**Hand-over note: rail-mounted woodworking robot arm**

The buyer is an integrator fitting out a timber builder's hall. The builder cuts joints and free-form faces in logs and glulam arches by hand, and can't find the carpenters. He needs a six-axis milling arm that rides along the work on a floor rail. The integrator supplies the robot controller.

**Work**
- 150 kg on the flange, tool included, at 3.2 m reach.
- Arches stand on edge: mill a top face 2.5 m above the floor, 3.1 m from the rail's centre line, with the cutter pointing straight down.
- Joint faces within 1 mm.
- The forearm rolls 270° each way with all services connected.
- HSK-F63 cutters, 30 mm across; at least 7 kW and 20,000 rpm.
- Heads change without hand tools and stay on if the air fails.

**Rail**
- At least 4.2 m of travel at 1.4 m/s, within 8.5 m of floor.
- The same rail must extend later to 40 m.
- A control fault at full speed must not put the arm off the rail.

**Site**
- Indoors, with fine dust, resin and chips everywhere.
- 400 V three-phase, 20 kW; air at 6 bar.
- If power fails, the arm stays where it is.
- The site's truck lifts 2 t.

**Must fit**
- Tool flange to ISO 9409-1-160.
- The arm's foot takes eight M24 bolts on an 800 mm circle, in pairs 15° apart about the diagonals, so that it also fits the integrator's own pedestals.

**Business**
- Ten a year.
- Works cost near €190,000 without controller, and no more than €15,000 of tooling in all.
- We are a machine builder's shop. Our longest mill takes 2.5 m, and two fitters build each cell.

---

## What the load does to a 3.2 m arm

I set 320 mm from axis 1 to the shoulder, a 1,280 mm lower arm, and a forearm 1,592.5 mm long and 200 mm offset. Stretched, that is 320 + 1,280 + 1,605 = 3,205 mm to the wrist centre.

With 150 kg at full reach, the shoulder carries an estimated 12.3 kNm. A 30 mm cutter at the spindle's 6.4 Nm pushes with 6.4 / 0.015 = 427 N, so weight sizes the large axes, and weight and cutting together size the wrist.

## Choices that shape the machine

| Question | Taken | Also weighed | Why it loses |
|---|---|---|---|
| Shoulder load | Spring balancer | Counterweight 0.6 m behind | 6,200 / (9.81 × 0.6) = 1,050 kg more to move |
| | | The same drive alone | 12.3 kNm against a 7 kNm reducer |
| Arm height | 500 mm riser | Base on the carriage | Reaches 2.97 m at the 2.5 m face; 3.1 is asked |
| Rail drive | Rack and pinion | Ball screw, 50 mm, 40 mm lead | Needs 2,100 rpm; 5 m of it whips below 550 |
| Rail bed | 2.1 m modules | One 6.3 m weldment | Too long for the 2.5 m mill |
| Motor of axis 5 | At the wrist's root, through spur gears | In line with axis 5 | Stands 190 mm further out than the cover |

## A rail that can grow

Each module is welded, then milled for rail and rack in one set-up. Its length is 20 rail-hole pitches of 105 mm, so the pattern runs on across every joint. Dowelled splice plates and the 3,150 mm rails bridge the joints.

A sheet cover lies over the size 45 rails, and four cast brackets reach round its edges to the carriage. With the arm out diagonally, about 15 kNm puts 15 × √(1/0.66² + 1/0.74²) / 2 = 15 kN on the worst block, plus 5 kN of weight.

At 1.6 m/s the 2,120 kg carry ½ × 2,120 × 1.6² = 2.7 kJ, and the drive adds 12 kN × 75 mm = 0.9 kJ. Two 3.5 kJ buffers are to stop it at each end. A limit sensor acts 100 mm earlier.

## Springs behind the shoulder

Two nested coil springs pull on a crank 215 mm from axis 2, with 7.5 kN fitted and 30 kN at full stroke. They take up to 6.2 kNm. The shell swings on trunnions in a cast cradle. The lower arm's back is hollowed to clear it.

## Torque, axis by axis

For axes 4 to 6, I put the head's whole 90 kg at the spindle, which overstates it.

| Axis | Needs | Rated / peak | Drive |
|---|---|---|---|
| Track | 2,120 kg × 3 m/s² = 6.4 kN | 6.5 / 12 kN | 5 kW, 16:1 |
| 1 | 3,800 kg m² (estimate) × 1.1 rad/s² = 4.2 kNm | 4.4 / 11 | 5 kW, 184:1, hollow |
| 2 | 6.7 kNm after the balancer; 7.5 briefly, bent over backward | 7.0 / 14 | 6 kW, 245:1 |
| 3 | Payload 2.7 + arm about 2 = 4.7 kNm | 4.9 / 9 | 5 kW, 215:1 |
| 4 | 90 × 9.81 × 0.75 + 427 × 1.09 = 1.13 kNm | 1.14 / 2.4 | 2.5 kW, 106:1 |
| 5 | The same, 1.13 kNm | 1.225 / 3 | 2.5 kW, 152:1 |
| 6 | 90 × 9.81 × 0.25 + 427 × 0.79 = 0.56 kNm | 0.6 / 1.5 | 1.4 kW, 121:1 |

Axes 1, 2, 3, 5 and 6 have cycloidal reducers, whose own bearings carry the links. Axis 4 turns the forearm in two taper bearings about 460 mm apart. The overhung load of about 3.4 kNm puts 7 kN on the rear one.

Axis 4 also adds play at the cutter. An eccentric gearbox pilot sets the gear mesh to 0.02 mm, or 0.6 arcmin. The gearbox's 1 arcmin adds 0.9 through the gears. At 1.09 m that is 0.47 mm.

## Eight lines through a turning forearm

Lines wound round the outside would snag on timber, so four hoses and four motor leads run through the hollow forearm. They are gripped only at their ends, at least 1.9 m apart, and laid untwisted at mid-range. At 300° they twist 300 / 1.9 = 158°/m, against a rating of 360. A plastic liner keeps them off the cast bore at its narrow rear end. Past the forearm's window, the tool's hoses run in a conduit that slides through its wrist clamp.

The arm's harness rises through the bore of axis 1. On the track, the lines lie in a cable chain.

## The head

The spindle gives 8 kW and 24,000 rpm and hangs square to axis 6 in a frame of aluminium bars. The changer's ball lock holds without air. At about 90 kg the head stays 60 kg under the flange's limit.

Let go with nothing under it, the head would fall, and 90 kg is too much to hold by hand. Changing heads therefore needs a parking stand, which the model that follows doesn't have, so that need is missed. To be worked out are the stand's place beside the track, the pose in which the arm sets the head down, and the seats that hold it there.

## Ten a year: what the tooling money allows

€15,000 pays for simple patterns, not for dies or a full set of core boxes. Twelve castings are therefore poured in printed sand moulds, which need no draft. Only four plain covers have patterns, with 2° of draft where they need it.

| Pieces | Material | Process |
|---|---|---|
| Base, turning frame, cradle, balancer shell and lid, lower arm, elbow housing, forearm tube, block brackets | Ductile iron | Sand-cast, machined |
| Riser | Cast iron | Sand-cast, faced |
| Forearm extension, wrist housing, tilt body, covers | Aluminium A356 | Sand-cast, machined |
| Track bed, carriage plate, hose plates | Mild steel S235 | Sawn or cut, welded where joined |
| Cabinet | Steel DC01 | Laser-cut, folded, welded |
| Gears | 16MnCr5 | Hobbed, case-hardened; axis 4's pair then ground |
| Trunnions, crank pin, stop pins | 42CrMo4 | Turned; the first two hardened and ground |
| Head frame, support hub | Aluminium 6061-T6 | Sawn, milled or turned |

Motors, reducers, rails, rack, buffers, spindle, changer and cable chain are bought.

## Dust

Reducers and gear rooms run sealed. The covers on elbow and wrist sit on gaskets, the balancer rod has a wiper, and air seals the spindle. The carriage cabinet has a foam-sealed door and a filter fan.

## Building and changing things

The fitters level and splice the track, then set carriage and riser on it, and the base with its turning frame. Lower arm and balancer follow, then the elbow and a wrist built on the bench. Cables go in before the covers close.

Each motor comes off with its own pinion. Its brake goes with it, so axes 2 to 6 each need a locking pin that holds arm and head first, sized for the axis's load and, at the shoulder, the balancer's pull. That need is missed: the model that follows has no such pins, and it can't be released until they are in. To be worked out are the pose in which each axis locks, the bores that meet there in both links, and the pins' diameters. Three jacking screws in the balancer's lid hold the springs while the crank pin is changed. The stop pin of axis 1 is meant to bend in a crash and be replaced.

## Against the brief

| Target | Verdict |
|---|---|
| 150 kg at 3.2 m | Reach met, 3,205 mm. Load to be tested for motor heat and reducer life: axis 2 briefly needs 7.5 kNm against 7.0 rated, and a load centred 300 mm in front of the flange adds 0.44 kNm, which puts axes 2 and 3 over their ratings, though well under their peaks. At stall axis 2 takes (7,500 + 440) / 245 = 32 Nm of 34, too thin a margin on an estimated weight to show that its motor holds, so the arm's parts must be weighed and that sum redone; axis 3 takes (4,700 + 440) / 215 = 24 Nm of 28. The excess costs reducer life: always at full stretch, axis 3 would keep (4.9 / 5.14)^(10/3) = 85% of its rated hours |
| Top face at 2.5 m, 3.1 m out | Met, 3.42 m |
| 1 mm joints | To be tested; 0.47 mm is play in axis 4 alone, and the rack's mesh adds 0.2. The other axes' lost motion and wind-up must first be added to these |
| 270° roll | Range met, 300°; the lines' life to be tested |
| HSK-F63, 7 kW, 20,000 rpm | Met: 8 kW, 24,000 rpm |
| Head change, air failure | Head change missed: the changer needs no hand tools, but the head has no stand to be set down on. Air failure met by the ball lock |
| 4.2 m travel, 1.4 m/s | Met: 4.51 m between the limit sensor's switching points, 1.6 m/s |
| 8.5 m of floor | Met: 7.73 m with chain tray and end stop |
| Extends to 40 m | Bed met by added modules, 20 × 2.1 = 42 m; the cable chain must be chosen again |
| Rail-end stop | 3.6 kJ against 7 kJ; to be tested, after working out what the stop's 56 kN asks of the anchors, and what the tipping arm asks of blocks and rail screws |
| Dust | To be tested; the cabinet's fan draws in hall air, so its filter must be chosen for fine dust and resin |
| 400 V, 20 kW | To be tested: ratings add up to 35 kW, so uncapped, 20 would hold only as a mean. The integrator must therefore set the controller to cap what drives and spindle draw together at 19 kW, which slows some moves and leaves 1 kW for the 24 V supplies, 28.5 A × 24 V = 0.7 kW |
| 6 bar air | Met by the valves; not shown for changer and tool release, whose working pressures must be checked |
| Holds without power | A brake on every motor; holding to be tested, once the brakes' torque is set against the loads, 32 Nm at axis 2 and 24 at axis 3 |
| 2 t truck | Met on estimate: the arm is 1,280 kg, a track module about 530 |
| Flange and foot | Met: eleven M12 on 160 mm; eight M24 on 800 mm, in pairs 15° apart about the diagonals |
| Ten a year, €190,000, tooling | Not costed; printed moulds, few patterns, bought drives and repeated modules serve it. Parts, moulds, patterns and the two fitters' hours have yet to be priced. The longest piece to mill is 2.1 m, against 2.5 |

A trade-off I accept:
- The hose pack limits axis 5 to 120° and axis 6 to 220° each way.

Still open before release:
- Axis 4 has almost no margin under its rating: the head must be weighed and the 1.13 kNm worked out again.
- If the hoses stick in the liner, their twist could near its rating; a life test must show that they don't.
- With the balancer rod fully in, its eye passes the rod guide by 0.9 mm. The tolerances from trunnions to crank pin must be added up, and the eye's neck shortened if they can close that gap.

design.py (build123d, millimetres) builds the pieces and their assembly, and ends with product, the parts list, where each made piece names the folder of its shop programs. Its other words: bodies: what moves as one, the first standing still; joins: how the copies of a body hold; joints: a tree, each at 0 in the pose drawn; stops: copies that meet at the end of a range; loops: pins that close a linkage; couples: gears, screws, belts and cables; springs: their two ends; cables: drawn only; order: each copy with the way it comes from, and how far; show: about six seconds of the product at work; stands: false if it is held, hung or bolted down; mounted: what a wall, door or bench holds; yearly: how many are made in a year; spec: the ratings, loads, sizes and flows of such a product; drives: what moves each axis; tools: tool points with their payload; tolerances: datums, sizes and fits that matter, by piece. Part 1 of 7:

FILE: design.py
"""Six-axis timber-milling robot, 150 kg at 3.2 m, on a riser and a covered floor track."""
import math
from functools import cache
from typing import NamedTuple

from build123d import *


# ---------------------------------------------------------------- standards and kinds of feature
# A place on a face is (u, v): (y, z) across X, (x, z) across Y, (x, y) across Z. "way" is where the face looks.
PITCH = {3: 0.5, 4: 0.7, 5: 0.8, 6: 1, 8: 1.25, 10: 1.5, 12: 1.75, 16: 2, 20: 2.5, 22: 1.5, 24: 3, 25: 1.5, 40: 1.5, 45: 1.5, 75: 2}
CLEARANCE = {3: 3.4, 4: 4.5, 5: 5.5, 6: 6.6, 8: 9, 10: 11, 12: 13.5, 16: 17.5, 20: 22, 24: 26}
HEAD = {3: 5.5, 4: 7, 5: 8.5, 6: 10, 8: 13, 10: 16, 12: 18, 16: 24, 20: 30, 24: 36}  # ISO 4762
M6_NUT = (6, 10, 5.2, 7)  # ISO 7040
KEY = {16: (5, 2), 22: (6, 2.5), 28: (8, 3), 32: (10, 3)}  # shaft: width, height over it
STOCK = 3  # on cast faces that are machined
DRAFT = 2  # degrees, on the covers that are moulded from a pattern
LEAD = 1  # lead-in chamfer
PLAY = 0.05  # running and slip fits
PRESS = 0.04
SNUG = 0.02  # play of push fits on motor shafts and idler pins; grip of the idlers' ground bores on their bearings
DIAMOND_PLAY, DIAMOND_LAND = 0.06, 1 / 8  # a diamond pin's head, and its lands as a share of it: the two holes may be 0.24 nearer or further apart
DIAMOND_GRIP, DIAMOND_END_PLAY = 0.03, 1  # of its ground r6 shank in an H7 hole, and between the holes' floors
PILOT_PLAY = 0.2  # on the large pilots of the forearm and wrist
PILOT = 4  # depth of a carrier's pilot
CORD, GROOVE_W, GROOVE_DEPTH = 3, 4, 2.3  # O-rings: squeezed 23 %, groove filled to 77 %
GASKET_T, GASKET_GAP = 2, 1.6  # rubber sheet under the covers, squeezed 20 %


def sign(way):
    return 1 if way[0] == "+" else -1


def back(way):
    return "+-"[way[0] == "+"] + way[1]


def polar(r, angle, centre=(0, 0)):
    return centre[0] + r * math.cos(math.radians(angle)), centre[1] + r * math.sin(math.radians(angle))


def ring(d, count, centre=(0, 0), phase=0.5):
    return tuple(polar(d / 2, 360 * (k + phase) / count, centre) for k in range(count))


def grid(us, vs):
    return tuple((u, v) for u in us for v in vs)


def paired(*points):
    return (*points, *((u, -v) for u, v in points[::-1] if v))


class Holes(NamedTuple):
    """Drilled holes; tapped to "thread" deep, reamed, or with a flat floor."""
    way: str
    level: float
    points: tuple
    d: float
    depth: float
    thread: float = 0
    reamed: bool = False
    flat: bool = False


class Seat(NamedTuple):
    """A seat with a lead-in at its mouth. Inside "inner" its floor is cast clear; a fine one is finished by a boring head."""
    way: str
    mouth: float
    centre: tuple
    d: float
    depth: float
    inner: float = 0
    fine: bool = False


class Facing(NamedTuple):
    """A milled band, "width" wide, inside the outline round some circles (u, v, r)."""
    way: str
    level: float
    circles: tuple
    width: float


class Screws(NamedTuple):
    """Screws whose heads bear at "level" and whose threads start "grip" further in."""
    way: str
    level: float
    points: tuple
    size: int
    length: int
    grip: float
    standard: str = "ISO4762"

    def clear(self, sunk=0, across=0):
        mouth = self.level + sign(self.way) * sunk
        bore = [Holes(self.way, mouth, self.points, across or HEAD[self.size] + 2, sunk, flat=True)] if sunk else []
        return [*bore, Holes(self.way, mouth, self.points, CLEARANCE[self.size], sunk + self.grip + STOCK + 1 if sunk else self.grip + 1)]

    def under(self, washer):
        return self._replace(level=self.level - sign(self.way) * washer[2], grip=self.grip - washer[2])

    def in_tube(self, side, wall):
        """The screws clamp the wall of a tube that lies on the work, and are reached through the other."""
        seat = self.level - sign(self.way) * self.grip
        return [Holes(self.way, seat + sign(self.way) * level, self.points, d, wall + 8) for level, d in ((side, HEAD[self.size] + 2), (wall, CLEARANCE[self.size]))]

    def tapped(self, points=None, through=0):
        thread = math.ceil((through or self.length - self.grip) + 2 * PITCH[self.size])
        return Holes(self.way, self.level - sign(self.way) * self.grip, points or self.points, self.size, thread + math.ceil(3 * PITCH[self.size]), thread)


class Dowels(NamedTuple):
    """Dowels that stand half in a face that looks "way", and half in the piece that lies on it. A diamond pin is relieved toward its "mate", a round dowel or a pilot."""
    way: str
    level: float
    points: tuple
    d: int
    length: int
    mate: tuple = ()

    def below(self, points=None, depth=0):
        return Holes(self.way, self.level, points or self.points, self.d, depth or self.length / 2 + 3, reamed=True)

    def above(self, points=None, depth=0):
        return self.below(points, depth)._replace(way=back(self.way))

    @property
    def over_all(self):
        """A diamond pin is shut in between the floors of its two holes."""
        return 2 * self.below().depth - DIAMOND_END_PLAY if self.mate else self.length


def zero_seat(way, level, centre):
    """One of the two holes of a joint that take the calibration gauge when the axis stands at zero"""
    return Holes(way, level, (centre,), 6, 8, reamed=True)


class Motor(NamedTuple):
    """AC servo motor with brake and resolver; its flange is z = 0 and its shaft points up."""
    side: float
    length: float
    spigot: float
    circle: float
    size: int
    flange: float
    screw: int
    shaft: float
    stub: float
    kg: float
    name: str

    def screws(self, way, face, centre=(0, 0)):
        return Screws(way, face + sign(way) * self.flange, ring(self.circle, 4, centre), self.size, self.screw, self.flange)

    @property
    def plug(self):
        return self.side / 2 + 16, 0, -0.6 * self.length

    @property
    def o_ring(self):
        return self.spigot + 8


class Reducer(NamedTuple):
    """Cycloidal reducer; its output face is z = 0 and looks up. Rings of screws are (circle, count, size)."""
    flange: float
    body: float
    carrier: float
    length: float
    flange_from: float
    flange_to: float
    case_ring: tuple
    carrier_ring: tuple
    bore: float
    lid: float
    ratio: float
    kg: tuple  # case, carrier, each bearing, seal, each disc, input gear
    name: str
    from_behind: bool = False  # it goes into its housing output first

    @property
    def groove(self):
        """The O-ring lies on the side of the flange that is in the housing's bore."""
        return CASE_GROOVE - self.flange_from if self.from_behind else -self.flange_to - CASE_GROOVE

    def case_screws(self, way, face, length):
        circle, count, size = self.case_ring
        level = face - sign(way) * (self.flange_to if self.from_behind else self.flange_from)
        return Screws(back(way) if self.from_behind else way, level, ring(circle, count), size, length, self.flange_to - self.flange_from)

    def carrier_screws(self, way, face, length, grip):
        circle, count, size = self.carrier_ring
        return Screws(way, face + sign(way) * grip, ring(circle, count), size, length, grip)


class Gearbox(NamedTuple):
    """Planetary gearbox; its motor face is z = 0 and its splined output shaft points up. Turning an eccentric one in its seat sets the mesh."""
    body: float
    length: float
    flange: float
    flange_from: float
    flange_to: float
    circle: float
    neck: float
    stub: float
    motor: Motor
    ratio: float
    kg: float
    name: str
    eccentric: float = 0


class Gear(NamedTuple):
    module: float
    teeth: int
    width: float
    bore: float
    keys: int = 1
    hub: tuple = (0, 0)  # across, length behind the teeth
    holes: tuple = ()
    backlash: float = 0.2  # taken off each tooth
    spline: tuple = ()  # the teeth of its shaft
    lip: float = 0  # bore of the shoulder that its bearing stops on

    @property
    def r(self):
        return self.module * self.teeth / 2


class Spring(NamedTuple):
    """A balancer spring between a step of the piston and a floor of the shell."""
    outside: float
    wire: float
    coils: float
    free: float
    step: float
    floor: float


def moved(screws, centre):
    return screws._replace(points=tuple((u + centre[0], v + centre[1]) for u, v in screws.points))


# ---------------------------------------------------------------- axes
DECK, RISER_HEIGHT = 340, 500
SHOULDER = (320, 780)  # axis 2 from the middle of the base face
ARM, OFFSET, FOREARM, HAND = 1280, 200, 1592.5, 200
POSE = {1: 90, 2: -10, 3: 37, 4: -145, 5: -15, 6: -34}
HEAD_CLOCK = 180  # the head is turned on axis 6 so that the hose pack is in the middle of its wrap at zero
# Ranges are those of the bare arm. With the hose pack the controller keeps axes 5 and 6 within 120 and 220, and the head off the wrist
RANGE = {1: (-170, 170), 2: (-65, 85), 3: (-180, 70), 4: (-300, 300), 5: (-130, 130), 6: (-360, 360)}
MIDDLE = ((0, 0),)

# ---------------------------------------------------------------- drives
# The motors give their stall torque for good and their peak torque up to full speed for the seconds of a move. The fastest, the track's, runs at 3820 rpm against 277 V.
SERVO = "1.2 Nm/A, 4500 rpm at most, with 24 V brake and resolver"
LARGE = Motor(176, 310, 114, 200, 12, 18, 35, 32, 55, 26, f"AC servo motor 400 V 5 kW at 3000 rpm, 28 Nm at stall (peak 70), {SERVO}")
LONG = LARGE._replace(length=350, kg=30, name=f"AC servo motor 400 V 6 kW at 3000 rpm, 34 Nm at stall (peak 80), {SERVO}")  # axis 2
MEDIUM = Motor(120, 230, 95, 130, 8, 12, 25, 22, 45, 11, f"AC servo motor 400 V 2.5 kW at 3000 rpm, 12 Nm at stall (peak 30), {SERVO}")
SMALL = Motor(90, 190, 70, 100, 6, 10, 20, 16, 30, 5.5, f"AC servo motor 400 V 1.4 kW at 3000 rpm, 6 Nm at stall (peak 15), {SERVO}")
REDUCER_1 = Reducer(550, 470, 400, 160, 95, 125, (516, 24, 12), (340, 16, 16), 130, 0, 43, (48, 55, 5.4, 0.4, 10, 1.4), "hollow cycloidal reducer size 500, 4900 Nm, with centre and input gear")
REDUCER_2 = Reducer(395, 350, 290, 150, 45, 80, (373, 24, 12), (226, 20, 16), 52, 0, 245, (27, 42, 3.4, 0.25, 5.3, 1.6), "cycloidal reducer size 700, 7000 Nm, 245:1")
REDUCER_3 = Reducer(325, 280, 240, 115, 45, 75, (303, 24, 12), (200, 24, 12), 52, 0, 215, (13.5, 22, 1.4, 0.1, 2.6, 1.8), "cycloidal reducer size 500, 4900 Nm, 215:1")
REDUCER_5 = Reducer(204, 168, 140, 64, 46, 62, (186, 12, 8), (106, 12, 10), 40, 8, 57, (4.2, 4.7, 0.33, 0.02, 0.5, 0.5), "cycloidal reducer size 125, 1225 Nm, 57:1", from_behind=True)
REDUCER_6 = Reducer(190, 150, 116, 72, 32, 50, (170, 16, 8), (76, 8, 10), 30, 18, 121, (4.8, 3.5, 0.37, 0.03, 0.38, 0.2), "cycloidal reducer size 60, 600 Nm, 121:1")
TRACK_GEARBOX = Gearbox(150, 272, 230, 0, 42, 200, 55, 43, LARGE, 16, 28, "planetary gearbox size 150, 16:1, long nose, splined shaft")
ROLL_GEARBOX = Gearbox(150, 110, 186, 90, 102, 168, 55, 41, MEDIUM, 90, 13, "planetary gearbox size 150, 90:1, 1 arcmin, splined shaft, eccentric pilot", eccentric=0.3)
SETTING_SLOT = 12  # degrees each way
CASE_GROOVE = 5  # O-ring of a pilot, behind the flange
SET_SCREW, SET_SCREW_AT = Screws("+Z", 6, MIDDLE, 6, 6, 0, "ISO4026"), (0, 20)  # opposite the key of each motor shaft
SHAFT_SPLINE, TUBE_SPLINE = Gear(1.5, 30, 36, 42, backlash=0), Gear(1.5, 54, 19, 78, backlash=0)  # the bore is the hub's, which is 0.02 tight on the flanks
END_WASHER = (10.5, 56, 3)
PINION_SCREW = Screws("+Z", END_WASHER[2] + 1, MIDDLE, 10, 25, END_WASHER[2] + 1, "ISO7380")  # from the shaft's end, which lies 1 inside the pinion
TRACK_PINION = Gear(4, 32, 38, SHAFT_SPLINE.bore, keys=0, spline=SHAFT_SPLINE)  # lifts out through the gearbox's seat
# The mesh of axis 4 is set to 0.02, or 0.6 arcmin, by the gearbox's eccentric. Its teeth are ground outside the shop after hardening
ROLL_WHEEL = Gear(4, 54, 36, TUBE_SPLINE.bore, keys=0, backlash=0.01, spline=TUBE_SPLINE)
ROLL_PINION = ROLL_WHEEL._replace(teeth=46, bore=SHAFT_SPLINE.bore, spline=SHAFT_SPLINE, holes=(Holes("+Z", ROLL_WHEEL.width, ring(100, 2), 10, 26, 20),))  # a puller takes it off to reach the gearbox's screws
TILT_WHEEL, TILT_IDLER = Gear(3, 80, 18, 28, holes=(Holes("+Z", 18, ring(160, 8), 50, 19),)), Gear(3, 50, 18, 52 - SNUG, keys=0, hub=(70, 4), lip=47)
IDLER_LIP, CIRCLIP = 1.5, (46, 55, 2)  # the bearing lies between lip and circlip, DIN 472
TILT_PINION = Gear(3, 30, 18, MEDIUM.shaft, hub=(38, 21), holes=(Holes("-X", -19, ((0, -7),), 6, 16, 12),))

# ---------------------------------------------------------------- track: three of the hall's twenty modules
RAIL_PITCH = 105
MODULE = 20 * RAIL_PITCH
TRACK_ENDS = (-1500, 3 * MODULE - 1500)
MODULES = tuple(TRACK_ENDS[0] + MODULE // 2 + k * MODULE for k in range(3))
SHEET_SPAN = (1 - MODULE / 2, MODULE / 2 - 1)
CROSS_YS, CROSS_W, CROSS_H, CROSS_WALL = (-900, 0, 900), 100, 250, 5
FOOT_X, FOOT_Z = (360, 520), (0, 20)
BEAM_X, BEAM_TOP, RIDGE_H = (320, 465), 65, 5  # rail and rack lie against the ridge between their milled seats
LEVELLING_SCREWS, LEVELLING_NUT = Screws("+Z", 40, grid([497], CROSS_YS), 16, 40, 40 - FOOT_Z[1], "ISO4017"), (16, 24, 8)  # they jack the track level on plates in the floor, and any gap is grouted
ANCHOR_HOLES = Holes("+Z", FOOT_Z[1], grid([497], (-830, -70, 70, 830)), 18, FOOT_Z[1] + 2)  # for the M16 anchors of the hall's floor
SPLICE_BOX = (480, 520, -110, 110, FOOT_Z[1], FOOT_Z[1] + 12)  # across each joint of two modules
SPLICE_SCREWS, SPLICE_DOWELS = Screws("+Z", SPLICE_BOX[5], grid([500], (-92, -28, 28, 92)), 10, 25, 12), Dowels("+Z", FOOT_Z[1], grid([500], (-60, 60)), 10, 24)
RAIL_X, RAIL_W, RAIL_H, RAIL_L = 370, 45, 38, 30 * RAIL_PITCH  # profile rail size 45; each bridges a joint, and two butt on one seat
RAIL_SCREWS = Screws("+Z", BEAM_TOP + 21, grid([RAIL_X], [(k + 0.5) * RAIL_PITCH for k in range(-15, 15)]), 12, 40, 21)
COVER_HALF, COVER_TOP, COVER_T, COVER_LIP = 450, 278, 4, 66
COVER_SCREWS = Screws("+Z", COVER_TOP, grid((-280, 280), CROSS_YS), 5, 10, COVER_T, "ISO7380")
RACK_LINE, RACK_BACK, RACK_H, RACK_X = -472, -433, 39, 448
RACK_YS, RACK_PIN_YS = range(-875, 876, 350), (-700, 700)
RACK_SCREWS = Screws("+Z", BEAM_TOP + 28, grid([-RACK_X], [m + y for m in MODULES for y in RACK_YS]), 10, 45, 28)
RACK_DOWELS = Dowels("+Z", BEAM_TOP, grid([-RACK_X], [m + y for m in MODULES for y in RACK_PIN_YS]), 10, 40)
# At full speed 2120 kg bring 2.7 kJ, and the drive adds 0.9 over the buffers' stroke: 56 kN on an end stop, which its gussets lead into the floor.
END_T, END_H, BUFFER_X, BUFFER_Z = 20, 338, 390, 307
BUFFER_D, BUFFER_BODY, BUFFER_STROKE, BUFFER_L, BUFFER_NUT = 45, (-85, 60), 75, 150, (45, 57, 10)
END_SCREWS = Screws("+Y", END_T, grid((-435, -355, 355, 435), [42]), 16, 50, END_T)
BUFFER_HOLES = Holes("-Y", 0, grid((-BUFFER_X, BUFFER_X), [BUFFER_Z]), BUFFER_D + 1, END_T + 1)
END_FOOT_BOX, GUSSET_T = (-75, 75, END_T, END_T + 360, 0, 15), 20
GUSSET_OUTLINE = ((END_T, END_FOOT_BOX[5]), (END_T + 340, END_FOOT_BOX[5]), (END_T + 340, 40), (END_T + 25, 270), (END_T, 270))
END_ANCHOR_HOLES = Holes("+Z", END_FOOT_BOX[5], grid((-48, 48), (END_T + 60, END_T + 160)), 18, 16)
CAM_BOX = (-15, 15, -375, 195, BEAM_TOP, BEAM_TOP + 25)  # met by the limit switch 100 before the buffers; the near one's edge is the track's zero
CAM_SCREWS = Screws("+Z", CAM_BOX[5], grid([0], (-RACK_YS.step, 0)), 10, 40, 25, "ISO7380")
TRAY_X, TRAY_H, TRAY_T = (-811.5, -546.5), 50, 2
TRAY_YS = [y - MODULE // 2 for y in MODULES]
CHAIN_X, CHAIN_H, CHAIN_WALL, CHAIN_TOP, CHAIN_PITCH = (-809, -549), 56, 3, 350, 90
CHAIN_R = (CHAIN_TOP - TRAY_T) / 2
CHAIN_END, CHAIN_RUN, CHAIN_BEND, CHAIN_LAID, CHAIN_TAIL, CHAIN_ANCHOR = -350, -1250, -1720, -1270, 650, 1370  # the links from "run" to "tail" roll through the bend, which goes at half the carriage's speed
FEED_L, FEED_EAR_T = 110, 3  # the box at the fixed end takes the plugs of the hall's lines
ANCHOR_STUDS = grid((-785, -573), [CHAIN_ANCHOR + FEED_L + 18])

# ---------------------------------------------------------------- carriage
PLATE_HALF, PLATE_Y, PLATE_T = 485, (-440, 850), 40
PLATE_WINDOW = 560  # under the riser
BLOCK_YS, BLOCK_TOP, BLOCK_W, BLOCK_L = (-330, 330), 135, 86, 140
BRACKET_L = 210
BRACKET_SECTION = ((325, BLOCK_TOP - STOCK), (470, BLOCK_TOP - STOCK), (470, 146, 3), (497, 148, 6), (497, 270, 10), (484, 288), (484, DECK - PLATE_T + STOCK), (416, DECK - PLATE_T + STOCK),
                   (416, 283), (458, 283, 4), (458, 170, 12), (325, 165, 5))
BRACKET_SLOT_ZS = (175, 240)
BRACKET_HOLES = Holes("+X", 497, (*grid((-52, 52), BRACKET_SLOT_ZS), *grid((-40, 0, 40), [208])), 6, 20, 16)
BLOCK_SCREWS = Screws("+Z", BLOCK_TOP + 27, grid((RAIL_X - 30, RAIL_X + 30), (-30, 30)), 10, 40, 27)
PLATE_SCREWS = Screws("+Z", DECK - 15, grid((432, 468), (-70, 0, 70)), 12, 40, PLATE_T - 15)
LIFTING_HOLES = Holes("+Z", DECK, grid((-440, 440), (-365, 365)), 16, 32, 26)
LIMIT_AT, LIMIT_H = (RACK_X, 50), 36  # under a bracket
LIMIT_SCREWS = Screws("-Z", BLOCK_TOP - 10, grid([LIMIT_AT[0]], (LIMIT_AT[1] - 28, LIMIT_AT[1] + 28)), 5, 20, 10)
DRIVE_AT = (RACK_LINE - TRACK_PINION.r, 600)
DRIVE_TOP = DECK + TRACK_GEARBOX.flange_to
DRIVE_SCREWS = Screws("+Z", DECK + 25, ring(TRACK_GEARBOX.circle, 8, DRIVE_AT), 10, 45, 25)
PLATE_OUTLINE = ((-PLATE_HALF, PLATE_Y[0], 5), (PLATE_HALF, PLATE_Y[0], 5), (PLATE_HALF, PLATE_Y[1], 5), (-PLATE_HALF, PLATE_Y[1], 30), (-675, 720, 40), (-675, 470, 40), (-PLATE_HALF, 450, 20))
HOOD_X, HOOD_Y, HOOD_TOP, HOOD_LIP, HOOD_T = (-830, -PLATE_HALF), (-420, 40), 425, 55, 3
HOOD_SCREWS = Screws("-X", -PLATE_HALF - HOOD_T, grid((-190, -90, 10), [DECK - 20]), 8, 20, HOOD_T)
CHAIN_SCREWS = Screws("+Z", HOOD_TOP, grid((-760, -580), [CHAIN_END + 25]), 8, 16, HOOD_T, "ISO7380")
TUBE_W, TUBE_H, TUBE_WALL = 60, 40, 3
RUNNER_XS, RUNNER_Y, RUNG_YS = (-200, 440), (470, 1340), (850, 1290)
RUNNER_SCREWS = Screws("+Z", DECK + TUBE_WALL, grid(RUNNER_XS, (520, 780)), 10, 20, TUBE_WALL)
CABINET_X, CABINET_Y, CABINET_Z, CABINET_T, CABINET_RIM = (-70, 250), (820, 1320), (DECK + TUBE_H, 1125), 3, 35
CABINET_SCREWS = Screws("+Z", CABINET_Z[0] + CABINET_T, grid((110, 190), RUNG_YS), 6, 16, CABINET_T)
RIVET_NUT = (CABINET_SCREWS.size, 9, 14)  # thread, outside, length
SOCKET_HOLE, SOCKET_OUT, SOCKET_IN, RING_NUT_T = 40, 60, 30, 6
CABINET_ENTRY = Holes("-X", CABINET_X[0], grid((960, 1090, 1190), [425]), SOCKET_HOLE, CABINET_T + 1)  # head lines, mains, control
VENTS, VENT_SIDE = Holes("+Y", CABINET_Y[1], grid([sum(CABINET_X) / 2], (520, 990)), 170, CABINET_T + 1), 204  # filter fan, outlet filter
VENT_CORNERS = grid((-85, 85), (-85, 85))
VENT_SCREWS = Screws("-Y", CABINET_Y[1] - CABINET_T, tuple((x + u, z + v) for x, z in VENTS.points for u, v in VENT_CORNERS), 5, 12, CABINET_T, "ISO7380")
DOOR_X, DOOR_FOAM, DOOR_STANDOFF = CABINET_X[1] + 5, 8, (5, 7.1, 8)  # the door seats on standoffs and squeezes its foam 37 %
DOOR_SCREWS = Screws("+X", DOOR_X + CABINET_T, grid([CABINET_Y[1] - 18], (490, 1060)), 5, 10, CABINET_T, "ISO7380")
HINGE_AT, HINGE_ZS, HINGE_D, HINGE_L, HINGE_PIN, HINGE_LEAF = (CABINET_X[1] + 4, CABINET_Y[0] + 2), (480, 1020), 10, 30, (6, 20), (20, 2)
CLEAT_AT, CLEAT_RISE, MAINS_D = (195, 470), 14, 16  # grips the mains cable beside the hinges
CLEAT_SCREWS = Screws("-Y", CABINET_Y[0], grid((CLEAT_AT[0] - 16, CLEAT_AT[0] + 16), CLEAT_AT[1:]), 5, 12, CABINET_T, "ISO7380")
SWITCH_AT, METER_AT, LOCK_AT, PANEL_HOLE = (940, 965), (1220, 985), (1240, 700), 22
WALL_EARTH, DOOR_EARTH, STUD_D, STUD_L, LUG_T, LUG_L = (1090, 560), (1150, 560), 6, 12, 1, 24
GEAR_BOXES = {"Spindle inverter": ((960, 620), 170, 320, 160), "Supply unit": ((1180, 560), 90, 130, 120),
              "Stop contactor": ((1150, 900), 140, 100, 110), "Circuit breaker": ((950, 900), 54, 90, 75), "Safety relay": ((1115, 735), 45, 100, 115)}  # middle, wide, high, deep
GEAR_SCREWS = Screws("-X", CABINET_X[0], tuple((y, z + s * (h / 2 - 15)) for (y, z), _, h, _ in GEAR_BOXES.values() for s in (-1, 1)), 5, 12, CABINET_T, "ISO7380")

# ---------------------------------------------------------------- riser and duct, from the deck
BASE_CIRCLE = 800
BASE_BOLT_POINTS = tuple(polar(BASE_CIRCLE / 2, a + b) for a in (45, 135, 225, 315) for b in (-7.5, 7.5))
RISER_FLANGE, RISER_HALF, RISER_CORNER, RISER_WALL, RISER_RELIEF = 50, 385, 250, 15, (140, 27)
RISER_PLAN = ((320, 170), (240, 182), (182, 240), (170, 320))
WASHER_T = 4
RISER_BOLTS = Screws("+Z", RISER_FLANGE + WASHER_T, BASE_BOLT_POINTS, 24, 90, RISER_FLANGE + WASHER_T)
RISER_SIDE_BOLTS = Screws("+Z", RISER_FLANGE, grid((-358, 358), (-180, 180)), 20, 80, RISER_FLANGE)
RISER_RIB, RISER_TAG_HOLES = (300, 14, 36), Holes("+X", RISER_PLAN[0][0], grid([150], (262, 286)), 8, 13, 10)  # upright in each corner: from the middle, thick, deep
FOOT_SEAT = 46
BASE_BOLTS = Screws("+Z", FOOT_SEAT + WASHER_T, BASE_BOLT_POINTS, 24, 100, FOOT_SEAT + WASHER_T)
BASE_DOWELS = Dowels("+Z", 0, ring(BASE_CIRCLE, 2, phase=0.25), 20, 40)  # under riser and base
BAR_X, BAR_Z, BAR_SIDE, BAR_WALL = (-640, 165), 250, 50, 3
BAR_FACE = -RISER_PLAN[0][0] - BAR_SIDE
BAR_SCREWS = Screws("-Y", BAR_FACE, grid((-120, 130), [BAR_Z]), 10, 65, BAR_SIDE)
DUCT_D, DUCT_Y, DUCT_Z, DUCT_X, DUCT_BEND, DUCT_TOP = 146, -465, 300, (-1080, 40), 225, 900
BAND_XS = (-350, -228)
BAND_SCREWS = Screws("+Y", BAR_FACE + BAR_WALL, grid(BAND_XS, [BAR_Z]), 8, 12, BAR_WALL)
EAR_SCREWS = Screws("-Y", DUCT_Y - 8, grid([0], (DUCT_Z - 86, DUCT_Z + 86)), 6, 16, 8)

# ---------------------------------------------------------------- base; its front is +x
BASE_TOP, BASE_DECK = 200, 26
BASE_PROFILE = ((0, 20), (348, 20, 6), (338, 146, 14), (306, 150, 5), (298, 194, 8), (218, 197, 3), (215, BASE_TOP + PILOT + STOCK), (0, BASE_TOP + PILOT + STOCK))
BASE_ROOM = ((0, 0), (339, 0), (329, 135, 8), (294, 139, 8), (288, BASE_TOP - BASE_DECK - 2, 12), (0, BASE_TOP - BASE_DECK - 2))
BASE_FOOT = ((215, 215), (270, 195), (377, 205, 15), (377, 300, 30), (317, 360, 30), (205, 360, 15), (195, 270))
BASE_BUTTRESS = ((62, 24), (205, 24), (205, 46, 5), (128, 146, 12), (62, 146, 6))
BASE_LUG = ((300, 55), (425, 55, 10), (425, 125, 15), (365, 172, 20), (300, 172))
BASE_STOP_X = (-346, -284)
BOX_END, BOX_HALF, BOX_Z, BOX_WALL, PANEL_T = -624, 255, (30, 232), 8, 3
BOX_RIM, BOX_REBATE, PANEL_FOAM = 26, (18, 4), 6  # the rebate, from the edge and deep, squeezes its foam 33 %
BASE_SCREWS = REDUCER_1.carrier_screws("-Z", BASE_TOP, 50, BASE_DECK)
PANEL_SCREWS = Screws("-X", BOX_END - PANEL_T, grid((-225, 0, 225), (BOX_Z[0] + 9, BOX_Z[1] - 9)), 6, 16, PANEL_T)
SOCKETS, AIR_INLET, RELEASE_AT = grid([0], (88, 150)), (-195, 182), (-100, 182)  # signal and head lines; air; brake buttons
POWER_AT, POWER_FLANGE, POWER_WINDOW, POWER_OUT = (-130, 107), (165, 90), (120, 82), 110  # rectangular connector, size 48B
POWER_FIXING = Screws("+Z", 5, grid((-74, 74), (-35, 35)), 6, 20, 5 + PANEL_T)
BOARD_AT, BOARD_SIZE, BOARD_T, BOARD_GAP = (133, 131), (170, 110), 1.6, 8
BOARD_CASE, BOARD_CASE_WALL = (184, 140, 42), 4
BOARD_CASE_FIXING = Screws("-Z", -PANEL_T, grid((-55, 55), (-64, 64)), 4, 12, PANEL_T, "ISO7380")
RESOLVER_D, SIGNAL_D = 6, 8
BOARD_HOLES, RESOLVER_PLUGS, BOARD_INLET = grid((-78, 0, 78), (-48, 48)), (*grid((-58, -20, 20, 58), [44]), *grid((20, 58), [-44])), (-58, -44)
CELL_AT, CELL_PEGS = (-46, 9), ((-23.25, 6), (23.25, -6))  # holder of the AA lithium cell
BOARD_SCREWS = moved(Screws("+X", BOX_END - PANEL_T + BOARD_GAP + BOARD_T, BOARD_HOLES, 3, 6, BOARD_T), BOARD_AT)
SLEEVE_D, SLEEVE_BORE, SLEEVE_Z = 120, 108, (174, 424)  # harness sleeve through axis 1
SLEEVE_COLLAR, SLEEVE_GROOVE, CARRIER_O_RING = (142, 4), 184, 160  # the reducer's carrier shuts the collar in
CLIP_BORE, CLIP_D, CLIP_H, BASE_CLIP_X, BASE_CLIP_AT, FRAME_CLIP_TURN = 78, 96, 20, -430, (0, 88), 125  # the harness twists between two clips
GLAND_D = 130  # the frame's clip roofs the sleeve against chips
CLIP_SCREWS = Screws("+Z", CLIP_H, grid((-20, 20), [80]), 6, 30, CLIP_H)
PANEL_EARTH, EARTH_SCREW = (-10, 195), Screws("-X", BASE_CLIP_X - LUG_T, ((-70, 168),), STUD_D, 10, LUG_T)

# ---------------------------------------------------------------- turning frame
DRUM_Z, FRAME_DECK, GEAR_ROOF = BASE_TOP + REDUCER_1.flange_to, 420, 398
DRUM_PROFILE = ((0, DRUM_Z - STOCK), (278, DRUM_Z - STOCK), (280, 350, 8), (292, 362, 6), (288, 385, 15), (232, FRAME_DECK - 3, 60), (0, FRAME_DECK))
CENTRE_GEAR_R, CENTRE_PINION_R, CENTRE_GEAR_Z = 150, 35, (365, 390)
MOTOR_1_AT, MOTOR_1_FACE = polar(CENTRE_GEAR_R + CENTRE_PINION_R, 130), 432
SHOULDER_FACE, CHEEK_OUT, MOTOR_2_FACE = -120, 190, 80
CHEEK_IN = SHOULDER_FACE + REDUCER_2.flange_to
CHEEK = ((*SHOULDER, 224), (110, 400, 25), (255, 385, 35), (500, 655, 44))
CHEEK_POCKET = ((104, 424, 15), (322, 424, 15), (528, 652, 12), (528, 720), (110, 720))
PROW_POCKET = ((424, -82), (450, -64), (490, -42), (540, -36), (600, -22), (720, -22))  # z, y of its floor
PROW_ROWS = ((352, 60, 272, -215, 150), (385, 70, 312, -190, 178), (440, 90, 362, -112, 180), (540, 120, 452, -62, 180), (650, 160, 540, -34, 180))  # z, x from, x to, y from, y to
SHELF_ROWS = ((350, -262, -90, -285, -90), (FRAME_DECK - 4, -320, -95, -338, -50))
CRADLE_Z = FRAME_DECK + 2
POST_ROWS = ((380, -30, 110, -262, -170), (440, 15, 92, -264, -215), (500, 35, 112, -264, -232), (575, 35, 85, -264, -236))
STOP_PIN_AT, STOP_PIN_D, STOP_PIN_SEAT = (305, 0), 44, 356
# Each stop pin stands on a plain shank in a bored seat. That of axis 1 yields at 8 kNm, takes the arm's 4.6 kJ by bending 33 degrees, and is then changed.
STOP_SHANK_D, STOP_SHANKS, STOP_BOSS_D = 40, {"Stop pin": 56, "Shoulder stop pin": 28, "Elbow stop pin": 28}, 76
STOP_PINS = {"Stop pin": 148, "Shoulder stop pin": 33, "Elbow stop pin": 17}  # lengths; each is met about 2 degrees past the range
BUFFER_RING = (STOP_PIN_D - 1, 60, 16)
PROW_RIB, PROW_RIB_Y = ((512, 671), (572, 627), (470, 548, 200), (340, 428, 120), (215, 368), (170, 405), (285, 437, 90)), (-155, 30)  # its end stops axis 2 forward
PROW_WEB, PROW_LIP = ((314, 440), (420, 560), (420, 600), (314, 600)), 24  # its lip meets the crank and stops axis 2 backward
PROW_PAD = (490, 552)
PROW_WINDOW = ((140, 450, 25), (262, 450, 30), (262, 556, 30), (140, 600, 25))
FRAME_CLIP_Z, FRAME_EARTH = FRAME_DECK + 5, polar(108, FRAME_CLIP_TURN + 90)
FRAME_EARTH_SCREW = Screws("+Z", FRAME_CLIP_Z + LUG_T, (FRAME_EARTH,), STUD_D, 10, LUG_T)
DRUM_SCREWS = REDUCER_1.case_screws("-Z", BASE_TOP, 50)
CHEEK_SCREWS = moved(REDUCER_2.case_screws("-Y", SHOULDER_FACE, 55), SHOULDER)
MOTOR_1_SCREWS = LARGE.screws("+Z", MOTOR_1_FACE, MOTOR_1_AT)
MOTOR_2_SCREWS = LARGE.screws("+Y", MOTOR_2_FACE, SHOULDER)
DECK_PLUGS = Screws("+Z", FRAME_DECK + 2, ((-90, -150), (30, -130), (-170, -10), (40, 170)), 10, 16, 0)
CHEEK_PLUGS = Screws("+Y", 60, ring(300, 4, SHOULDER, 0), 10, 12, 0)

# ---------------------------------------------------------------- balancer; along x from its trunnions
PIVOT, BALANCER_Y, CRANK = (-349, 680), -194, (-215, -15)
CRADLE_ROWS = ((CRADLE_Z + 12, -322, -125, 70, 146), (480, -362, -190, 120, 205), (530, -395, -240, 168, 234), (600, -405, -275, 192, 236), (PIVOT[1], -404, -294, 197, 236))  # z, x from, x to, from the middle in, out
LUG_IN, LUG_OUT, LUG_R = 196, 238, 58
BOSS_END, TRUNNION_SEAT = LUG_IN - 3, LUG_OUT - 7  # both machined; the trunnions' tips centre the shell clear of the cast lugs
CRADLE_SCREWS = Screws("+Z", CRADLE_Z + 18, grid((-270, -195), (BALANCER_Y - 52, BALANCER_Y + 52)), 16, 40, 18)
CRADLE_DOWELS = Dowels("+Z", CRADLE_Z, grid([-232], (BALANCER_Y - 52, BALANCER_Y + 52)), 16, 40)  # they take the balancer's pull, in holes reamed through the cradle where it stands
SHELL_R, SHELL_BACK, SHELL_NOSE, LIFTING_BOSS = 175, -235, 372, (70, 0)
SPRINGS = {"Outer spring": Spring(308, 28, 5.25, 595, 6, 276), "Inner spring": Spring(242, 24, 8, 642, 0, 310)}  # together 7.5 kN fitted, 30 kN at full stroke
OUTER_FLOOR, INNER_FLOOR = (spring.floor for spring in SPRINGS.values())
SHELL_PROFILE = ((0, SHELL_BACK - STOCK), (SHELL_R, SHELL_BACK - STOCK), (SHELL_R, 288, 28), (142, 292, 5), (138, 322, 20), (106, 326, 5), (102, 350, 14), (62, 354, 5), (58, SHELL_NOSE + STOCK), (0, SHELL_NOSE + STOCK))
SHELL_ROOM = ((0, SHELL_BACK - 9), (156, SHELL_BACK - 9), (156, SHELL_BACK + 26, 8), (167, SHELL_BACK + 46, 8), (167, OUTER_FLOOR, 12), (125, OUTER_FLOOR), (125, INNER_FLOOR, 3),
              (92, INNER_FLOOR, 3), (90, 340, 4), (48, 340, 8), (46, INNER_FLOOR - 2), (0, INNER_FLOOR - 2))
LID_PROFILE = ((155, SHELL_BACK + STOCK), (SHELL_R, SHELL_BACK + STOCK), (SHELL_R - 1, SHELL_BACK - 24, 16), (95, SHELL_BACK - 74, 200), (0, SHELL_BACK - 74),
               (0, SHELL_BACK - 64), (93, SHELL_BACK - 64, 180), (154, SHELL_BACK - 26, 10))
LID_SCREWS = Screws("-X", SHELL_BACK - 13, ring(331, 12), 8, 25, 13)
PISTON_D, PISTON_FACE, PISTON_T = 292, -246, 20
ROD_D, ROD_THREAD, EYE_R, EYE_W, EYE_NECK, PIN_D = 50, 24, 48, 48, 82, 40
EYE_BORE, EYE_BEARING_W, EYE_FORK, EYE_FLOAT = 62, 41, 56, 2  # the rod centres the eye, which floats in the cast fork
EYE_SCREW = Screws("+Z", EYE_W / 2, ((18 - EYE_NECK, 0),), 8, 12, 0, "ISO4026")  # locks the eye on its thread
TRUNNION_DEPTH, BUSH_D, GUIDE_D, WIPER = 22, 46, 60, (ROD_D - 1.2, 58, 4)
BUSH = (PIN_D + PLAY, BUSH_D + PRESS, TRUNNION_DEPTH)  # pressed in, it keeps 0.06 of play on the trunnion
GUIDE_SCREWS = Screws("+X", SHELL_NOSE + 6, ring(82, 4, phase=0), 6, 16, 6)
DRESS_PLATE, DRESS_T = ((-478, 770, 15), (-470, 650, 20), (-395, 522, 15), (-290, 522, 15), (-150, 625, 15), (-150, 785, 15), (-215, 785, 15), (-260, 715, 40)), 8
DRESS_SCREWS = Screws("-Y", BALANCER_Y - LUG_OUT - DRESS_T, ((-370, 595), (-320, 595), (-350, 545), (-300, 545)), 8, 20, DRESS_T)
DRESS_TIE_HOLES = ((-440, 665), (-405, 600))

# ---------------------------------------------------------------- lower arm; along z from axis 2
ARM_IN, ARM_WALL, ELBOW_FACE, HUB_FLOOR = -170, 9, -160, 36
ARM_OUTLINE = ((0, 0, 192), (-310, 300, 600), (0, ARM, 178), (-800, 430, -700))  # the hollow of its back clears the balancer's shell beyond the rear stop
ARM_ROOF = ((-200, -255, -60, 60), (0, -325, -110, 125), (200, -366, -75, 195), (420, -372, -60, 192), (800, -372, -62, 148), (1050, -364, -80, 122), (ARM, -315, -100, 110), (1470, -245, -50, 50))  # z, y, x from, x to
RECESSES = (((0, 0, 136), (5, 88, 90)), ((0, ARM, 128), (0, ARM - 105, 80)))
EAR_Y, EAR_R = (SHOULDER_FACE - 6, -264), 56
CRANK_SLOT = ((-300, -220), (-80, -220), (-149, -74, 60), (-149, 110), (-300, 110))  # its floor clears the balancer's eye and rod beyond the front stop
CRANK_ROOT = ((-150, CRANK[1], 85), (-108, -140, 28))
ARM_WINDOWS = ((70, 560), (55, 780))
ARM_PAD, ARM_CLAMP_X, ARM_CLAMP_ZS = -378, 5, (470, 975)
ARM_BOSSES, FRONT_BOSS, FRONT_BOSS_FACE = ((85, 265), (75, 675)), (-205, 675), 258
BUMPER_AT, BUMPER_FACE = (-222, 930), 226
ARM_STOPS = ((137, ARM - 229), (-135, ARM - 162), polar(250, 64))  # two of axis 3 and one of axis 2, on the inner face
SHOULDER_SCREWS = REDUCER_2.carrier_screws("-Y", SHOULDER_FACE, 60, HUB_FLOOR)
ELBOW_SCREWS = moved(REDUCER_3.carrier_screws("-Y", ELBOW_FACE, 55, HUB_FLOOR), (0, ARM))
CAP_D, CAP_T = 176, 14
CAP_SCREWS = [Screws("-Y", face - HUB_FLOOR - 2 - 5, (centre,), 10, 20, 5, "ISO7380") for face, centre in ((SHOULDER_FACE, (0, 0)), (ELBOW_FACE, (0, ARM)))]
BUMPER_SCREW = Screws("+X", BUMPER_FACE + 12, (BUMPER_AT,), 8, 25, 12)

# ---------------------------------------------------------------- elbow housing; from axis 3, x along the forearm
ROLL_AXIS, PINION_AXIS = (0, OFFSET), (ROLL_WHEEL.r + ROLL_PINION.r, OFFSET)
GEARBOX_SEAT = (PINION_AXIS[0], OFFSET - ROLL_GEARBOX.eccentric)
HOUSING_IN, MOTOR_3_FACE, HOUSING_BACK, HOUSING_FRONT = ELBOW_FACE + REDUCER_3.flange_to, 70, -130, 385
BARREL = ((0, -110), (132, -110), (122, 40, 300), (118, 335, 20), (128, 348, 8), (128, HOUSING_FRONT + STOCK, 5), (0, HOUSING_FRONT + STOCK))
BARREL_ROOM = ((0, -140), (58, -140), (58, -88), (118, -85, 12), (112, 40), (108, 300, 12), (96, 312), (96, 400), (0, 400))
ELBOW_HUB = ((0, HOUSING_IN - STOCK), (170, HOUSING_IN - STOCK), (172, -35, 25), (125, 40, 60), (120, MOTOR_3_FACE - STOCK), (0, MOTOR_3_FACE - STOCK))
ELBOW_OIL = ((0, -95), (137, -95), (137, -30, 20), (104, 38, 15), (0, 38))
ELBOW_KEEP = ((0, -180), (182, -180), (182, -70), (168, -54), (152, -50), (149, -27), (112, 48), (134, 58), (134, 180), (0, 180))
GUSSET_ROWS = ((20, -78, 56, -140, 200), (130, -80, 60, -100, 200), (240, -80, 62, 5, 200), (342, -62, 58, 88, 200))  # x, y from, y to, z from, z to
GUSSET_ROOM = ((60, -66, 45, -118, 190), (130, -68, 48, -86, 190), (230, -68, 50, 12, 190), (296, -58, 48, 72, 190))
GEAR_CASE = ((-10, 224, 140), (15, OFFSET, 142), (*PINION_AXIS, 122))
GEAR_ROOM = ((*ROLL_AXIS, 116), (*PINION_AXIS, 99))
GEAR_COVER_BACK, GEAR_CASE_FRONT, CASE_EARS = -212, -78, ((150, 352), (299, 101))
GEAR_COVER_ANGLES = ((80, 110, 140, 172, 204), (275,), (-82, -50, -18, 14, 46, 78))
GEAR_COVER_SCREWS = Screws("-X", HOUSING_BACK - 40, tuple(polar(r - 10, a, (y, z)) for (y, z, r), angles in zip(GEAR_CASE, GEAR_COVER_ANGLES) for a in angles), 8, 55, 40)
ROLL_GEARS_X = HOUSING_BACK - 4  # front face of both gears
MOTOR_4_FACE = ROLL_GEARS_X + 6 + ROLL_GEARBOX.length
ROLL_GEARBOX_SCREWS = Screws("-X", MOTOR_4_FACE - ROLL_GEARBOX.flange_to, ring(ROLL_GEARBOX.circle, 8, GEARBOX_SEAT), 8, 25, 12)
FRONT_BEARING, REAR_BEARING, FRONT_SEAL, REAR_SEAL = (150, 210, 38), (85, 130, 29), (180, 220, 15), (70, 90, 10)  # bore, outside, width
FRONT_BEARING_X, REAR_BEARING_X = 326, ROLL_GEARS_X
HOUSING_SCREWS = REDUCER_3.case_screws("-Y", ELBOW_FACE, 45)
MOTOR_3_SCREWS = LARGE.screws("+Y", MOTOR_3_FACE)
MOTOR_4_SCREWS = MEDIUM.screws("+X", MOTOR_4_FACE, PINION_AXIS)
HUB_PLUGS = [Screws("-X", -173, ((-44, 0),), 10, 16, 0), Screws("-Z", -173, ((0, -44),), 10, 16, 0)]  # oil of axis 3
ELBOW_LUG = ((160, 85, 8), (290, 92, 10), (288, 120, 10), (128, 128, 8))
ELBOW_PAD, ELBOW_CLAMP_AT, ELBOW_PLATE_T = -130, (365, 325), 8
ELBOW_PLATE = ((262, 180, 12), (335, 180, 12), (392, 250, 12), (392, 402, 12), (335, 402, 12), (262, 270, 12))
ELBOW_PLATE_SCREWS = Screws("-Y", ELBOW_PAD - ELBOW_PLATE_T, ((282, 200), (318, 200), (300, 232)), 8, 20, ELBOW_PLATE_T)
HOSE_PAD, HOSE_PLATE_T, HOSE_PLATE_X, HOSE_PLATE_Z, HOSE_PLATE_END, HOSE_PLATE_TAB = 68, 4, (120, 250), (-270, -140, 55), 310, 90
HOSE_PLATE_SCREWS = Screws("+Y", HOSE_PAD + HOSE_PLATE_T, ((190, -5), (222, 30), (186, 38)), 10, 20, HOSE_PLATE_T)
GUSSET_PLUGS = Screws("-Y", -88, HOSE_PLATE_SCREWS.points, 10, 16, 0)  # oil of axis 4
COUPLINGS, COUPLING_HOLE = grid((225, 270), (-228, -183)), 25

# ---------------------------------------------------------------- forearm; along x from above axis 3
TUBE_END, TUBE_BORE, NUT_THREAD, NUT_T, JOINT_X, WRIST_ROOT = -212, 58, 75, 13, 760, 980
NUT_X = ROLL_GEARS_X - ROLL_WHEEL.width
SPLINE_X, RUN_OUT_D = (NUT_X + 4, ROLL_GEARS_X - 13), 76  # the hob runs out in the neck before the bearing
TAB_WASHER, TAB_W, TAB_FLOOR = (NUT_THREAD + 0.2, 104, 1.5), 8, 35.2
PRELOAD_RING = (REAR_BEARING[0] + 0.2, 98, 10)  # ground to suit: the nut draws wheel, cone and ring solid on the shoulder at the bearings' preload
LINER_D, LINER_BORE, LINER_L = TUBE_BORE - 0.4, 54, 125  # keeps the cables off the cast bore, and turns round them with play
CONE_GRIP = 0.03  # the front cone turns under the forearm's weight, so its journal is m5; the rear one slides for setting, and the nut clamps it

TUBE_STEPS = ((REAR_SEAL[0], TUBE_END), (NUT_THREAD, NUT_X - 20), (2 * (TUBE_SPLINE.r + TUBE_SPLINE.module), SPLINE_X[0]), (REAR_BEARING[0] - PLAY, ROLL_GEARS_X + 1), (104, REAR_BEARING_X + REAR_BEARING[2] + PRELOAD_RING[2]),
              (FRONT_BEARING[0] + CONE_GRIP, FRONT_BEARING_X - 6), (FRONT_SEAL[0], FRONT_BEARING_X + FRONT_BEARING[2] + PLAY))  # diameter, where it starts
TUBE_SHOULDER, NECK, NECK_CONE = HOUSING_FRONT + 3, 4, 70  # the fifth step runs out in a cone to the front bearing
TUBE_SKIN = ((104, TUBE_SHOULDER - STOCK), (104, 410, 10), (98, 420, 10), (96, 600, 200), (88, JOINT_X - 22, 8), (118, JOINT_X - 22, 1), (118, JOINT_X + STOCK), (88, JOINT_X + STOCK), (88, JOINT_X + PILOT + STOCK))
TUBE_ROOM = ((0, TUBE_END - 9), (TUBE_BORE / 2, TUBE_END - 9), (TUBE_BORE / 2, -100, 20), (41, -78, 20), (41, 252, 20), (63, 321, 20), (65, 376, 20), (86, 402, 20), (83.5, 600), (76, 730), (76, JOINT_X + 9), (0, JOINT_X + 9))
TUBE_WINDOW, WINDOW_LIP = ((432, -48, 30), (575, -48, 30), (575, 48, 30), (432, 48, 30)), 3
TUBE_BOSS_ROOM = ((442, -38, 20), (565, -38, 20), (565, 38, 20), (442, 38, 20))  # the blind boss is cored out to an even wall
TUBE_PAD, TUBE_CLAMP_AT, TUBE_CLAMP_TURN = 98, (648, 0), 20
JOINT_SCREWS, JOINT_DOWEL = Screws("-X", JOINT_X - 22, ring(214, 12), 12, 45, 22), Dowels("-X", JOINT_X, ((0, 105),), 10, 24)
EXTENSION_PROFILE = ((76, JOINT_X - STOCK), (120, JOINT_X - STOCK), (120, 825, 22), (93, 845, 12), (90, 955, 10), (100, 968, 3), (100, WRIST_ROOT + STOCK), (42, WRIST_ROOT + STOCK),
                     (42, WRIST_ROOT - 20), (77, WRIST_ROOT - 20, 3), (79, 835, 10), (92, 815, 10), (92, 785, 8), (76, 778))
ROOT_PILOT = 194
SPARE_HOLES, SPARE_SEAT, SPARE_SEAT_D = grid([WRIST_ROOT - 12], (-30, 30)), 91, 10  # two pairs of M6 in the extension's collar; their spot faces start the drill square
ROOT_SCREWS, ROOT_DOWEL, ROOT_WASHER = Screws("-X", WRIST_ROOT - 20, ring(122, 12), 12, 45, 20), Dowels("-X", WRIST_ROOT, ((0, 84),), 10, 24), (13, 24, 2.5)

# ---------------------------------------------------------------- wrist; from the wrist centre
ROOT_X = WRIST_ROOT - FOREARM
IDLER_XS = (-TILT_WHEEL.r - TILT_IDLER.r, -TILT_WHEEL.r - 3 * TILT_IDLER.r)
MOTOR_5_AT = (IDLER_XS[1] - TILT_IDLER.r - TILT_PINION.r, 0)
WRIST_OUTLINE = ((0, 0, 168), (*MOTOR_5_AT, 122))
FORK, FORK_ROOT, FORK_FLOOR, WRIST_HALF, WRIST_COVER, WRIST_RIM = 104, -335, 11, 150, 48, 22
COVER_CROWN = ((-STOCK, 0), (5, 0.4), (14, 1.5), (27, 7), (40, 25), (WRIST_COVER, 48))  # height, how far drawn in
COVER_DIMPLES, COVER_PAD_AT, COVER_JACK_HOLES = paired((-115, 48)), (-275, 66), paired((-195, 137), (0, 156))
TILT_FACE, TILT_SIDE, TILT_FRONT, TILT_BACK, FLANGE_T = -84, 100, 125, -135, 25
TILT_GEARS_Y, MOTOR_5_FACE, MOTOR_PLATE_D, MOTOR_PLATE_CIRCLE = -162, -135, 196, 184
PLATE_O_RING = 164  # in a step under the motor plate
SUPPORT_BEARING, SUPPORT_D, SUPPORT_FLANGE = (120, 150, 16), 152, (190, 130, 142)  # flange: across, from, to
WRIST_SLOPE = math.degrees(math.asin((WRIST_OUTLINE[0][2] - WRIST_OUTLINE[1][2]) / -MOTOR_5_AT[0]))


def rim_points(nose, shares, root):
    """Screws round a wrist cover: at angles on the nose, at shares of the straight, at angles on the root."""
    (_, _, big), (x, _, small) = WRIST_OUTLINE
    a, b = polar(big - 12, 90 + WRIST_SLOPE), polar(small - 12, 90 + WRIST_SLOPE, (x, 0))
    return paired(*(polar(big - 12, t) for t in nose), *((a[0] + (b[0] - a[0]) * s, a[1] + (b[1] - a[1]) * s) for s in shares), *(polar(small - 12, t, (x, 0)) for t in root))


GEAR_SIDE_SCREWS = Screws("-Y", -WRIST_HALF - 16, rim_points((12, 36, 60, 84), (0.06, 0.18, 0.3, 0.5, 0.7, 0.9), (115, 158)), 8, 30, 16)
CABLE_SIDE_SCREWS = Screws("+Y", WRIST_HALF + 16, rim_points((50,), (0.22, 0.44, 0.66, 0.88), (128,)), 8, 30, 16)
FORK_SCREWS = REDUCER_5.case_screws("+Y", TILT_FACE, 30)
TILT_SCREWS = REDUCER_5.carrier_screws("+Y", TILT_FACE, 35, 22)
TILT_DOWELS, TILT_WASHER = Dowels("-Y", TILT_FACE, ring(REDUCER_5.carrier_ring[0], 2, phase=0), 8, 20, mate=(0, 0)), (10.5, 20, 2)  # the carrier's pilot centres the body, so both are diamond pins
SUPPORT_FLOAT = 1  # the reducer alone locates the tilt body
MOTOR_PLATE_SCREWS = Screws("-Y", MOTOR_5_FACE - 14, ring(MOTOR_PLATE_CIRCLE, 6, MOTOR_5_AT), 6, 25, 14)
MOTOR_5_SCREWS = MEDIUM.screws("+Y", MOTOR_5_FACE, MOTOR_5_AT)
IDLER_SCREWS = Screws("-Y", TILT_GEARS_Y - 19, grid(IDLER_XS, [0]), 10, 55, 39, "ISO7380")
SUPPORT_SCREWS = Screws("+Y", SUPPORT_FLANGE[2], ring(172, 8), 8, 25, 12)
WRIST_PLUGS = Screws("+Y", -FORK, paired((-265, 80)), 10, 16, 0)
NOSE_SCREWS = REDUCER_6.case_screws("+X", HAND - FLANGE_T, 35)
MOTOR_6_FACE = HAND - FLANGE_T - REDUCER_6.length - REDUCER_6.lid
MOTOR_6_SCREWS = SMALL.screws("-X", MOTOR_6_FACE)
WRIST_CLAMP_AT, WRIST_CLAMP_TURN = (-200, 0), -28

# ---------------------------------------------------------------- milling head; x out of the flange, z up the spindle
FLANGE_D, FLANGE_PILOT, FLANGE_CIRCLE = 200, 100, 160  # ISO 9409-1-160-11-M12
FLANGE_SCREWS = REDUCER_6.carrier_screws("+X", -FLANGE_T, 20, 7)
DOWEL_AT, FLANGE_PIN, FLANGE_PIN_SEAT = (polar(FLANGE_CIRCLE / 2, 90),), (12, 25), 13  # a diamond pin, relieved toward the pilot
SPACER_L, SPACER_FLAT, CHANGER_D, CHANGER_SPLIT, ADAPTER_X = 140, -96, 215, 220, (300, 325)
CHANGER_LOCK = ((30, -6), (48, -6), (48, 20), (54, 20), (54, 34), (46, 42), (30, 42))  # spigot with its ring of locking balls driven out
SPACER_SCREWS = Screws("+X", 22, ring(FLANGE_CIRCLE, 6, phase=0), 12, 40, 22)
CHANGER_SCREWS = Screws("+X", SPACER_L + 25, ring(FLANGE_CIRCLE, 6, phase=0.3), 10, 45, 25)
ADAPTER_SCREWS = Screws("+X", ADAPTER_X[1] - 11, ring(125, 6, phase=0), 10, 30, 14)
SIDE_X, SIDE_Y, SIDE_Z, SIDE_T = (ADAPTER_X[1], 385), 140, (-450, 390), 20
SIDE_HOLES = grid((340, 370), range(-330, 271, 60))
SIDE_SCREWS = Screws("-X", ADAPTER_X[0] + 11, grid((-130, 130), (-120, -60, 60)), 8, 30, 14)
END_BAR_SCREWS = Screws("-Y", -SIDE_Y, grid((340, 370), (SIDE_Z[0] + 20, SIDE_Z[1] - 20)), 10, 40, SIDE_T, "ISO7380")
BEARER_X, BEARER_L, BEARER_ZS = (SIDE_X[1], 448), 165, (-270, -90)
BEARER_SCREWS = Screws("+X", BEARER_X[0] + 24, grid((-130, 130), (-30, 30)), 8, 40, 24)
SPINDLE_X, SPINDLE_SIDE, SPINDLE_Z, SPINDLE_NOSE, SPINDLE_BACK, CUTTER_TIP, CUTTER_D = 552, 140, (-360, -110), -490, 35, -790, 30
MOUNT_X, MOUNT_HALF, MOUNT_Z = (BEARER_X[1], SPINDLE_X - SPINDLE_SIDE / 2), 102, (-360, -20)
MOUNT_SCREWS = Screws("+X", MOUNT_X[0] + 22, grid((-87, 87), [z + s for z in BEARER_ZS for s in (-50, 50)]), 10, 40, 22)
SPINDLE_SCREWS = Screws("-X", MOUNT_X[1] - 22, grid((-55, 55), (-330, -140)), 10, 35, 22)
# Two pins locate each joint from the spacer to the spindle
SPACER_DOWELS, CHANGER_DOWELS = Dowels("+X", SPACER_L, (polar(80, 39), polar(80, 219)), 10, 24), Dowels("+X", ADAPTER_X[0], (polar(62.5, 30), polar(62.5, 210)), 10, 24)
ADAPTER_DOWELS = Dowels("+X", SIDE_X[0], grid((-130, 130), [0]), 8, 20)
BEARER_PIN_Z = -45
BEARER_DOWELS = Dowels("+X", BEARER_X[0], grid((-130, 130), [z + BEARER_PIN_Z for z in BEARER_ZS]), 8, 20)
MOUNT_DOWELS, SPINDLE_DOWELS = Dowels("+X", MOUNT_X[0], tuple(zip((-87, 87), BEARER_ZS)), 8, 20), Dowels("+X", MOUNT_X[1], grid([0], (-330, -140)), 8, 20)
LOCK_VALVE_AT, LOCK_VALVE_Z = (180, 0), (112, 140)  # on the changer's robot half
LOCK_VALVE_SCREWS = moved(Screws("+Z", LOCK_VALVE_Z[1] - 6, paired((0, 26)), 5, 30, LOCK_VALVE_Z[1] - 6 - LOCK_VALVE_Z[0]), LOCK_VALVE_AT)
TOOL_PLATE_T, TOOL_PLATE_Y = 5, -SIDE_Y + SIDE_T
VALVE_PLATE = ((355, 20, 5), (533, 30, 10), (566, 213, 15), (487, 288, 15), (420, 260, 10), (400, 170, 10), (355, 170, 5))
VALVE_PLATE_SCREWS = Screws("-Y", -SIDE_Y, grid([370], (90, 150)), 6, 35, SIDE_T + TOOL_PLATE_T, "ISO7380")
VALVES = ((445, 130), (490, 122))
VALVE_SCREWS = Screws("+Y", TOOL_PLATE_Y + TOOL_PLATE_T, tuple((x, z + s) for x, z in VALVES for s in (-35, 35)), 5, 12, TOOL_PLATE_T)
SCANNER_PLATE = ((205, 195, 8), (352, 195, 5), (352, 340, 5), (322, 340, 5), (322, 400, 5), (340, 400, 5), (340, 518, 8), (240, 518, 8), (200, 365, 8))
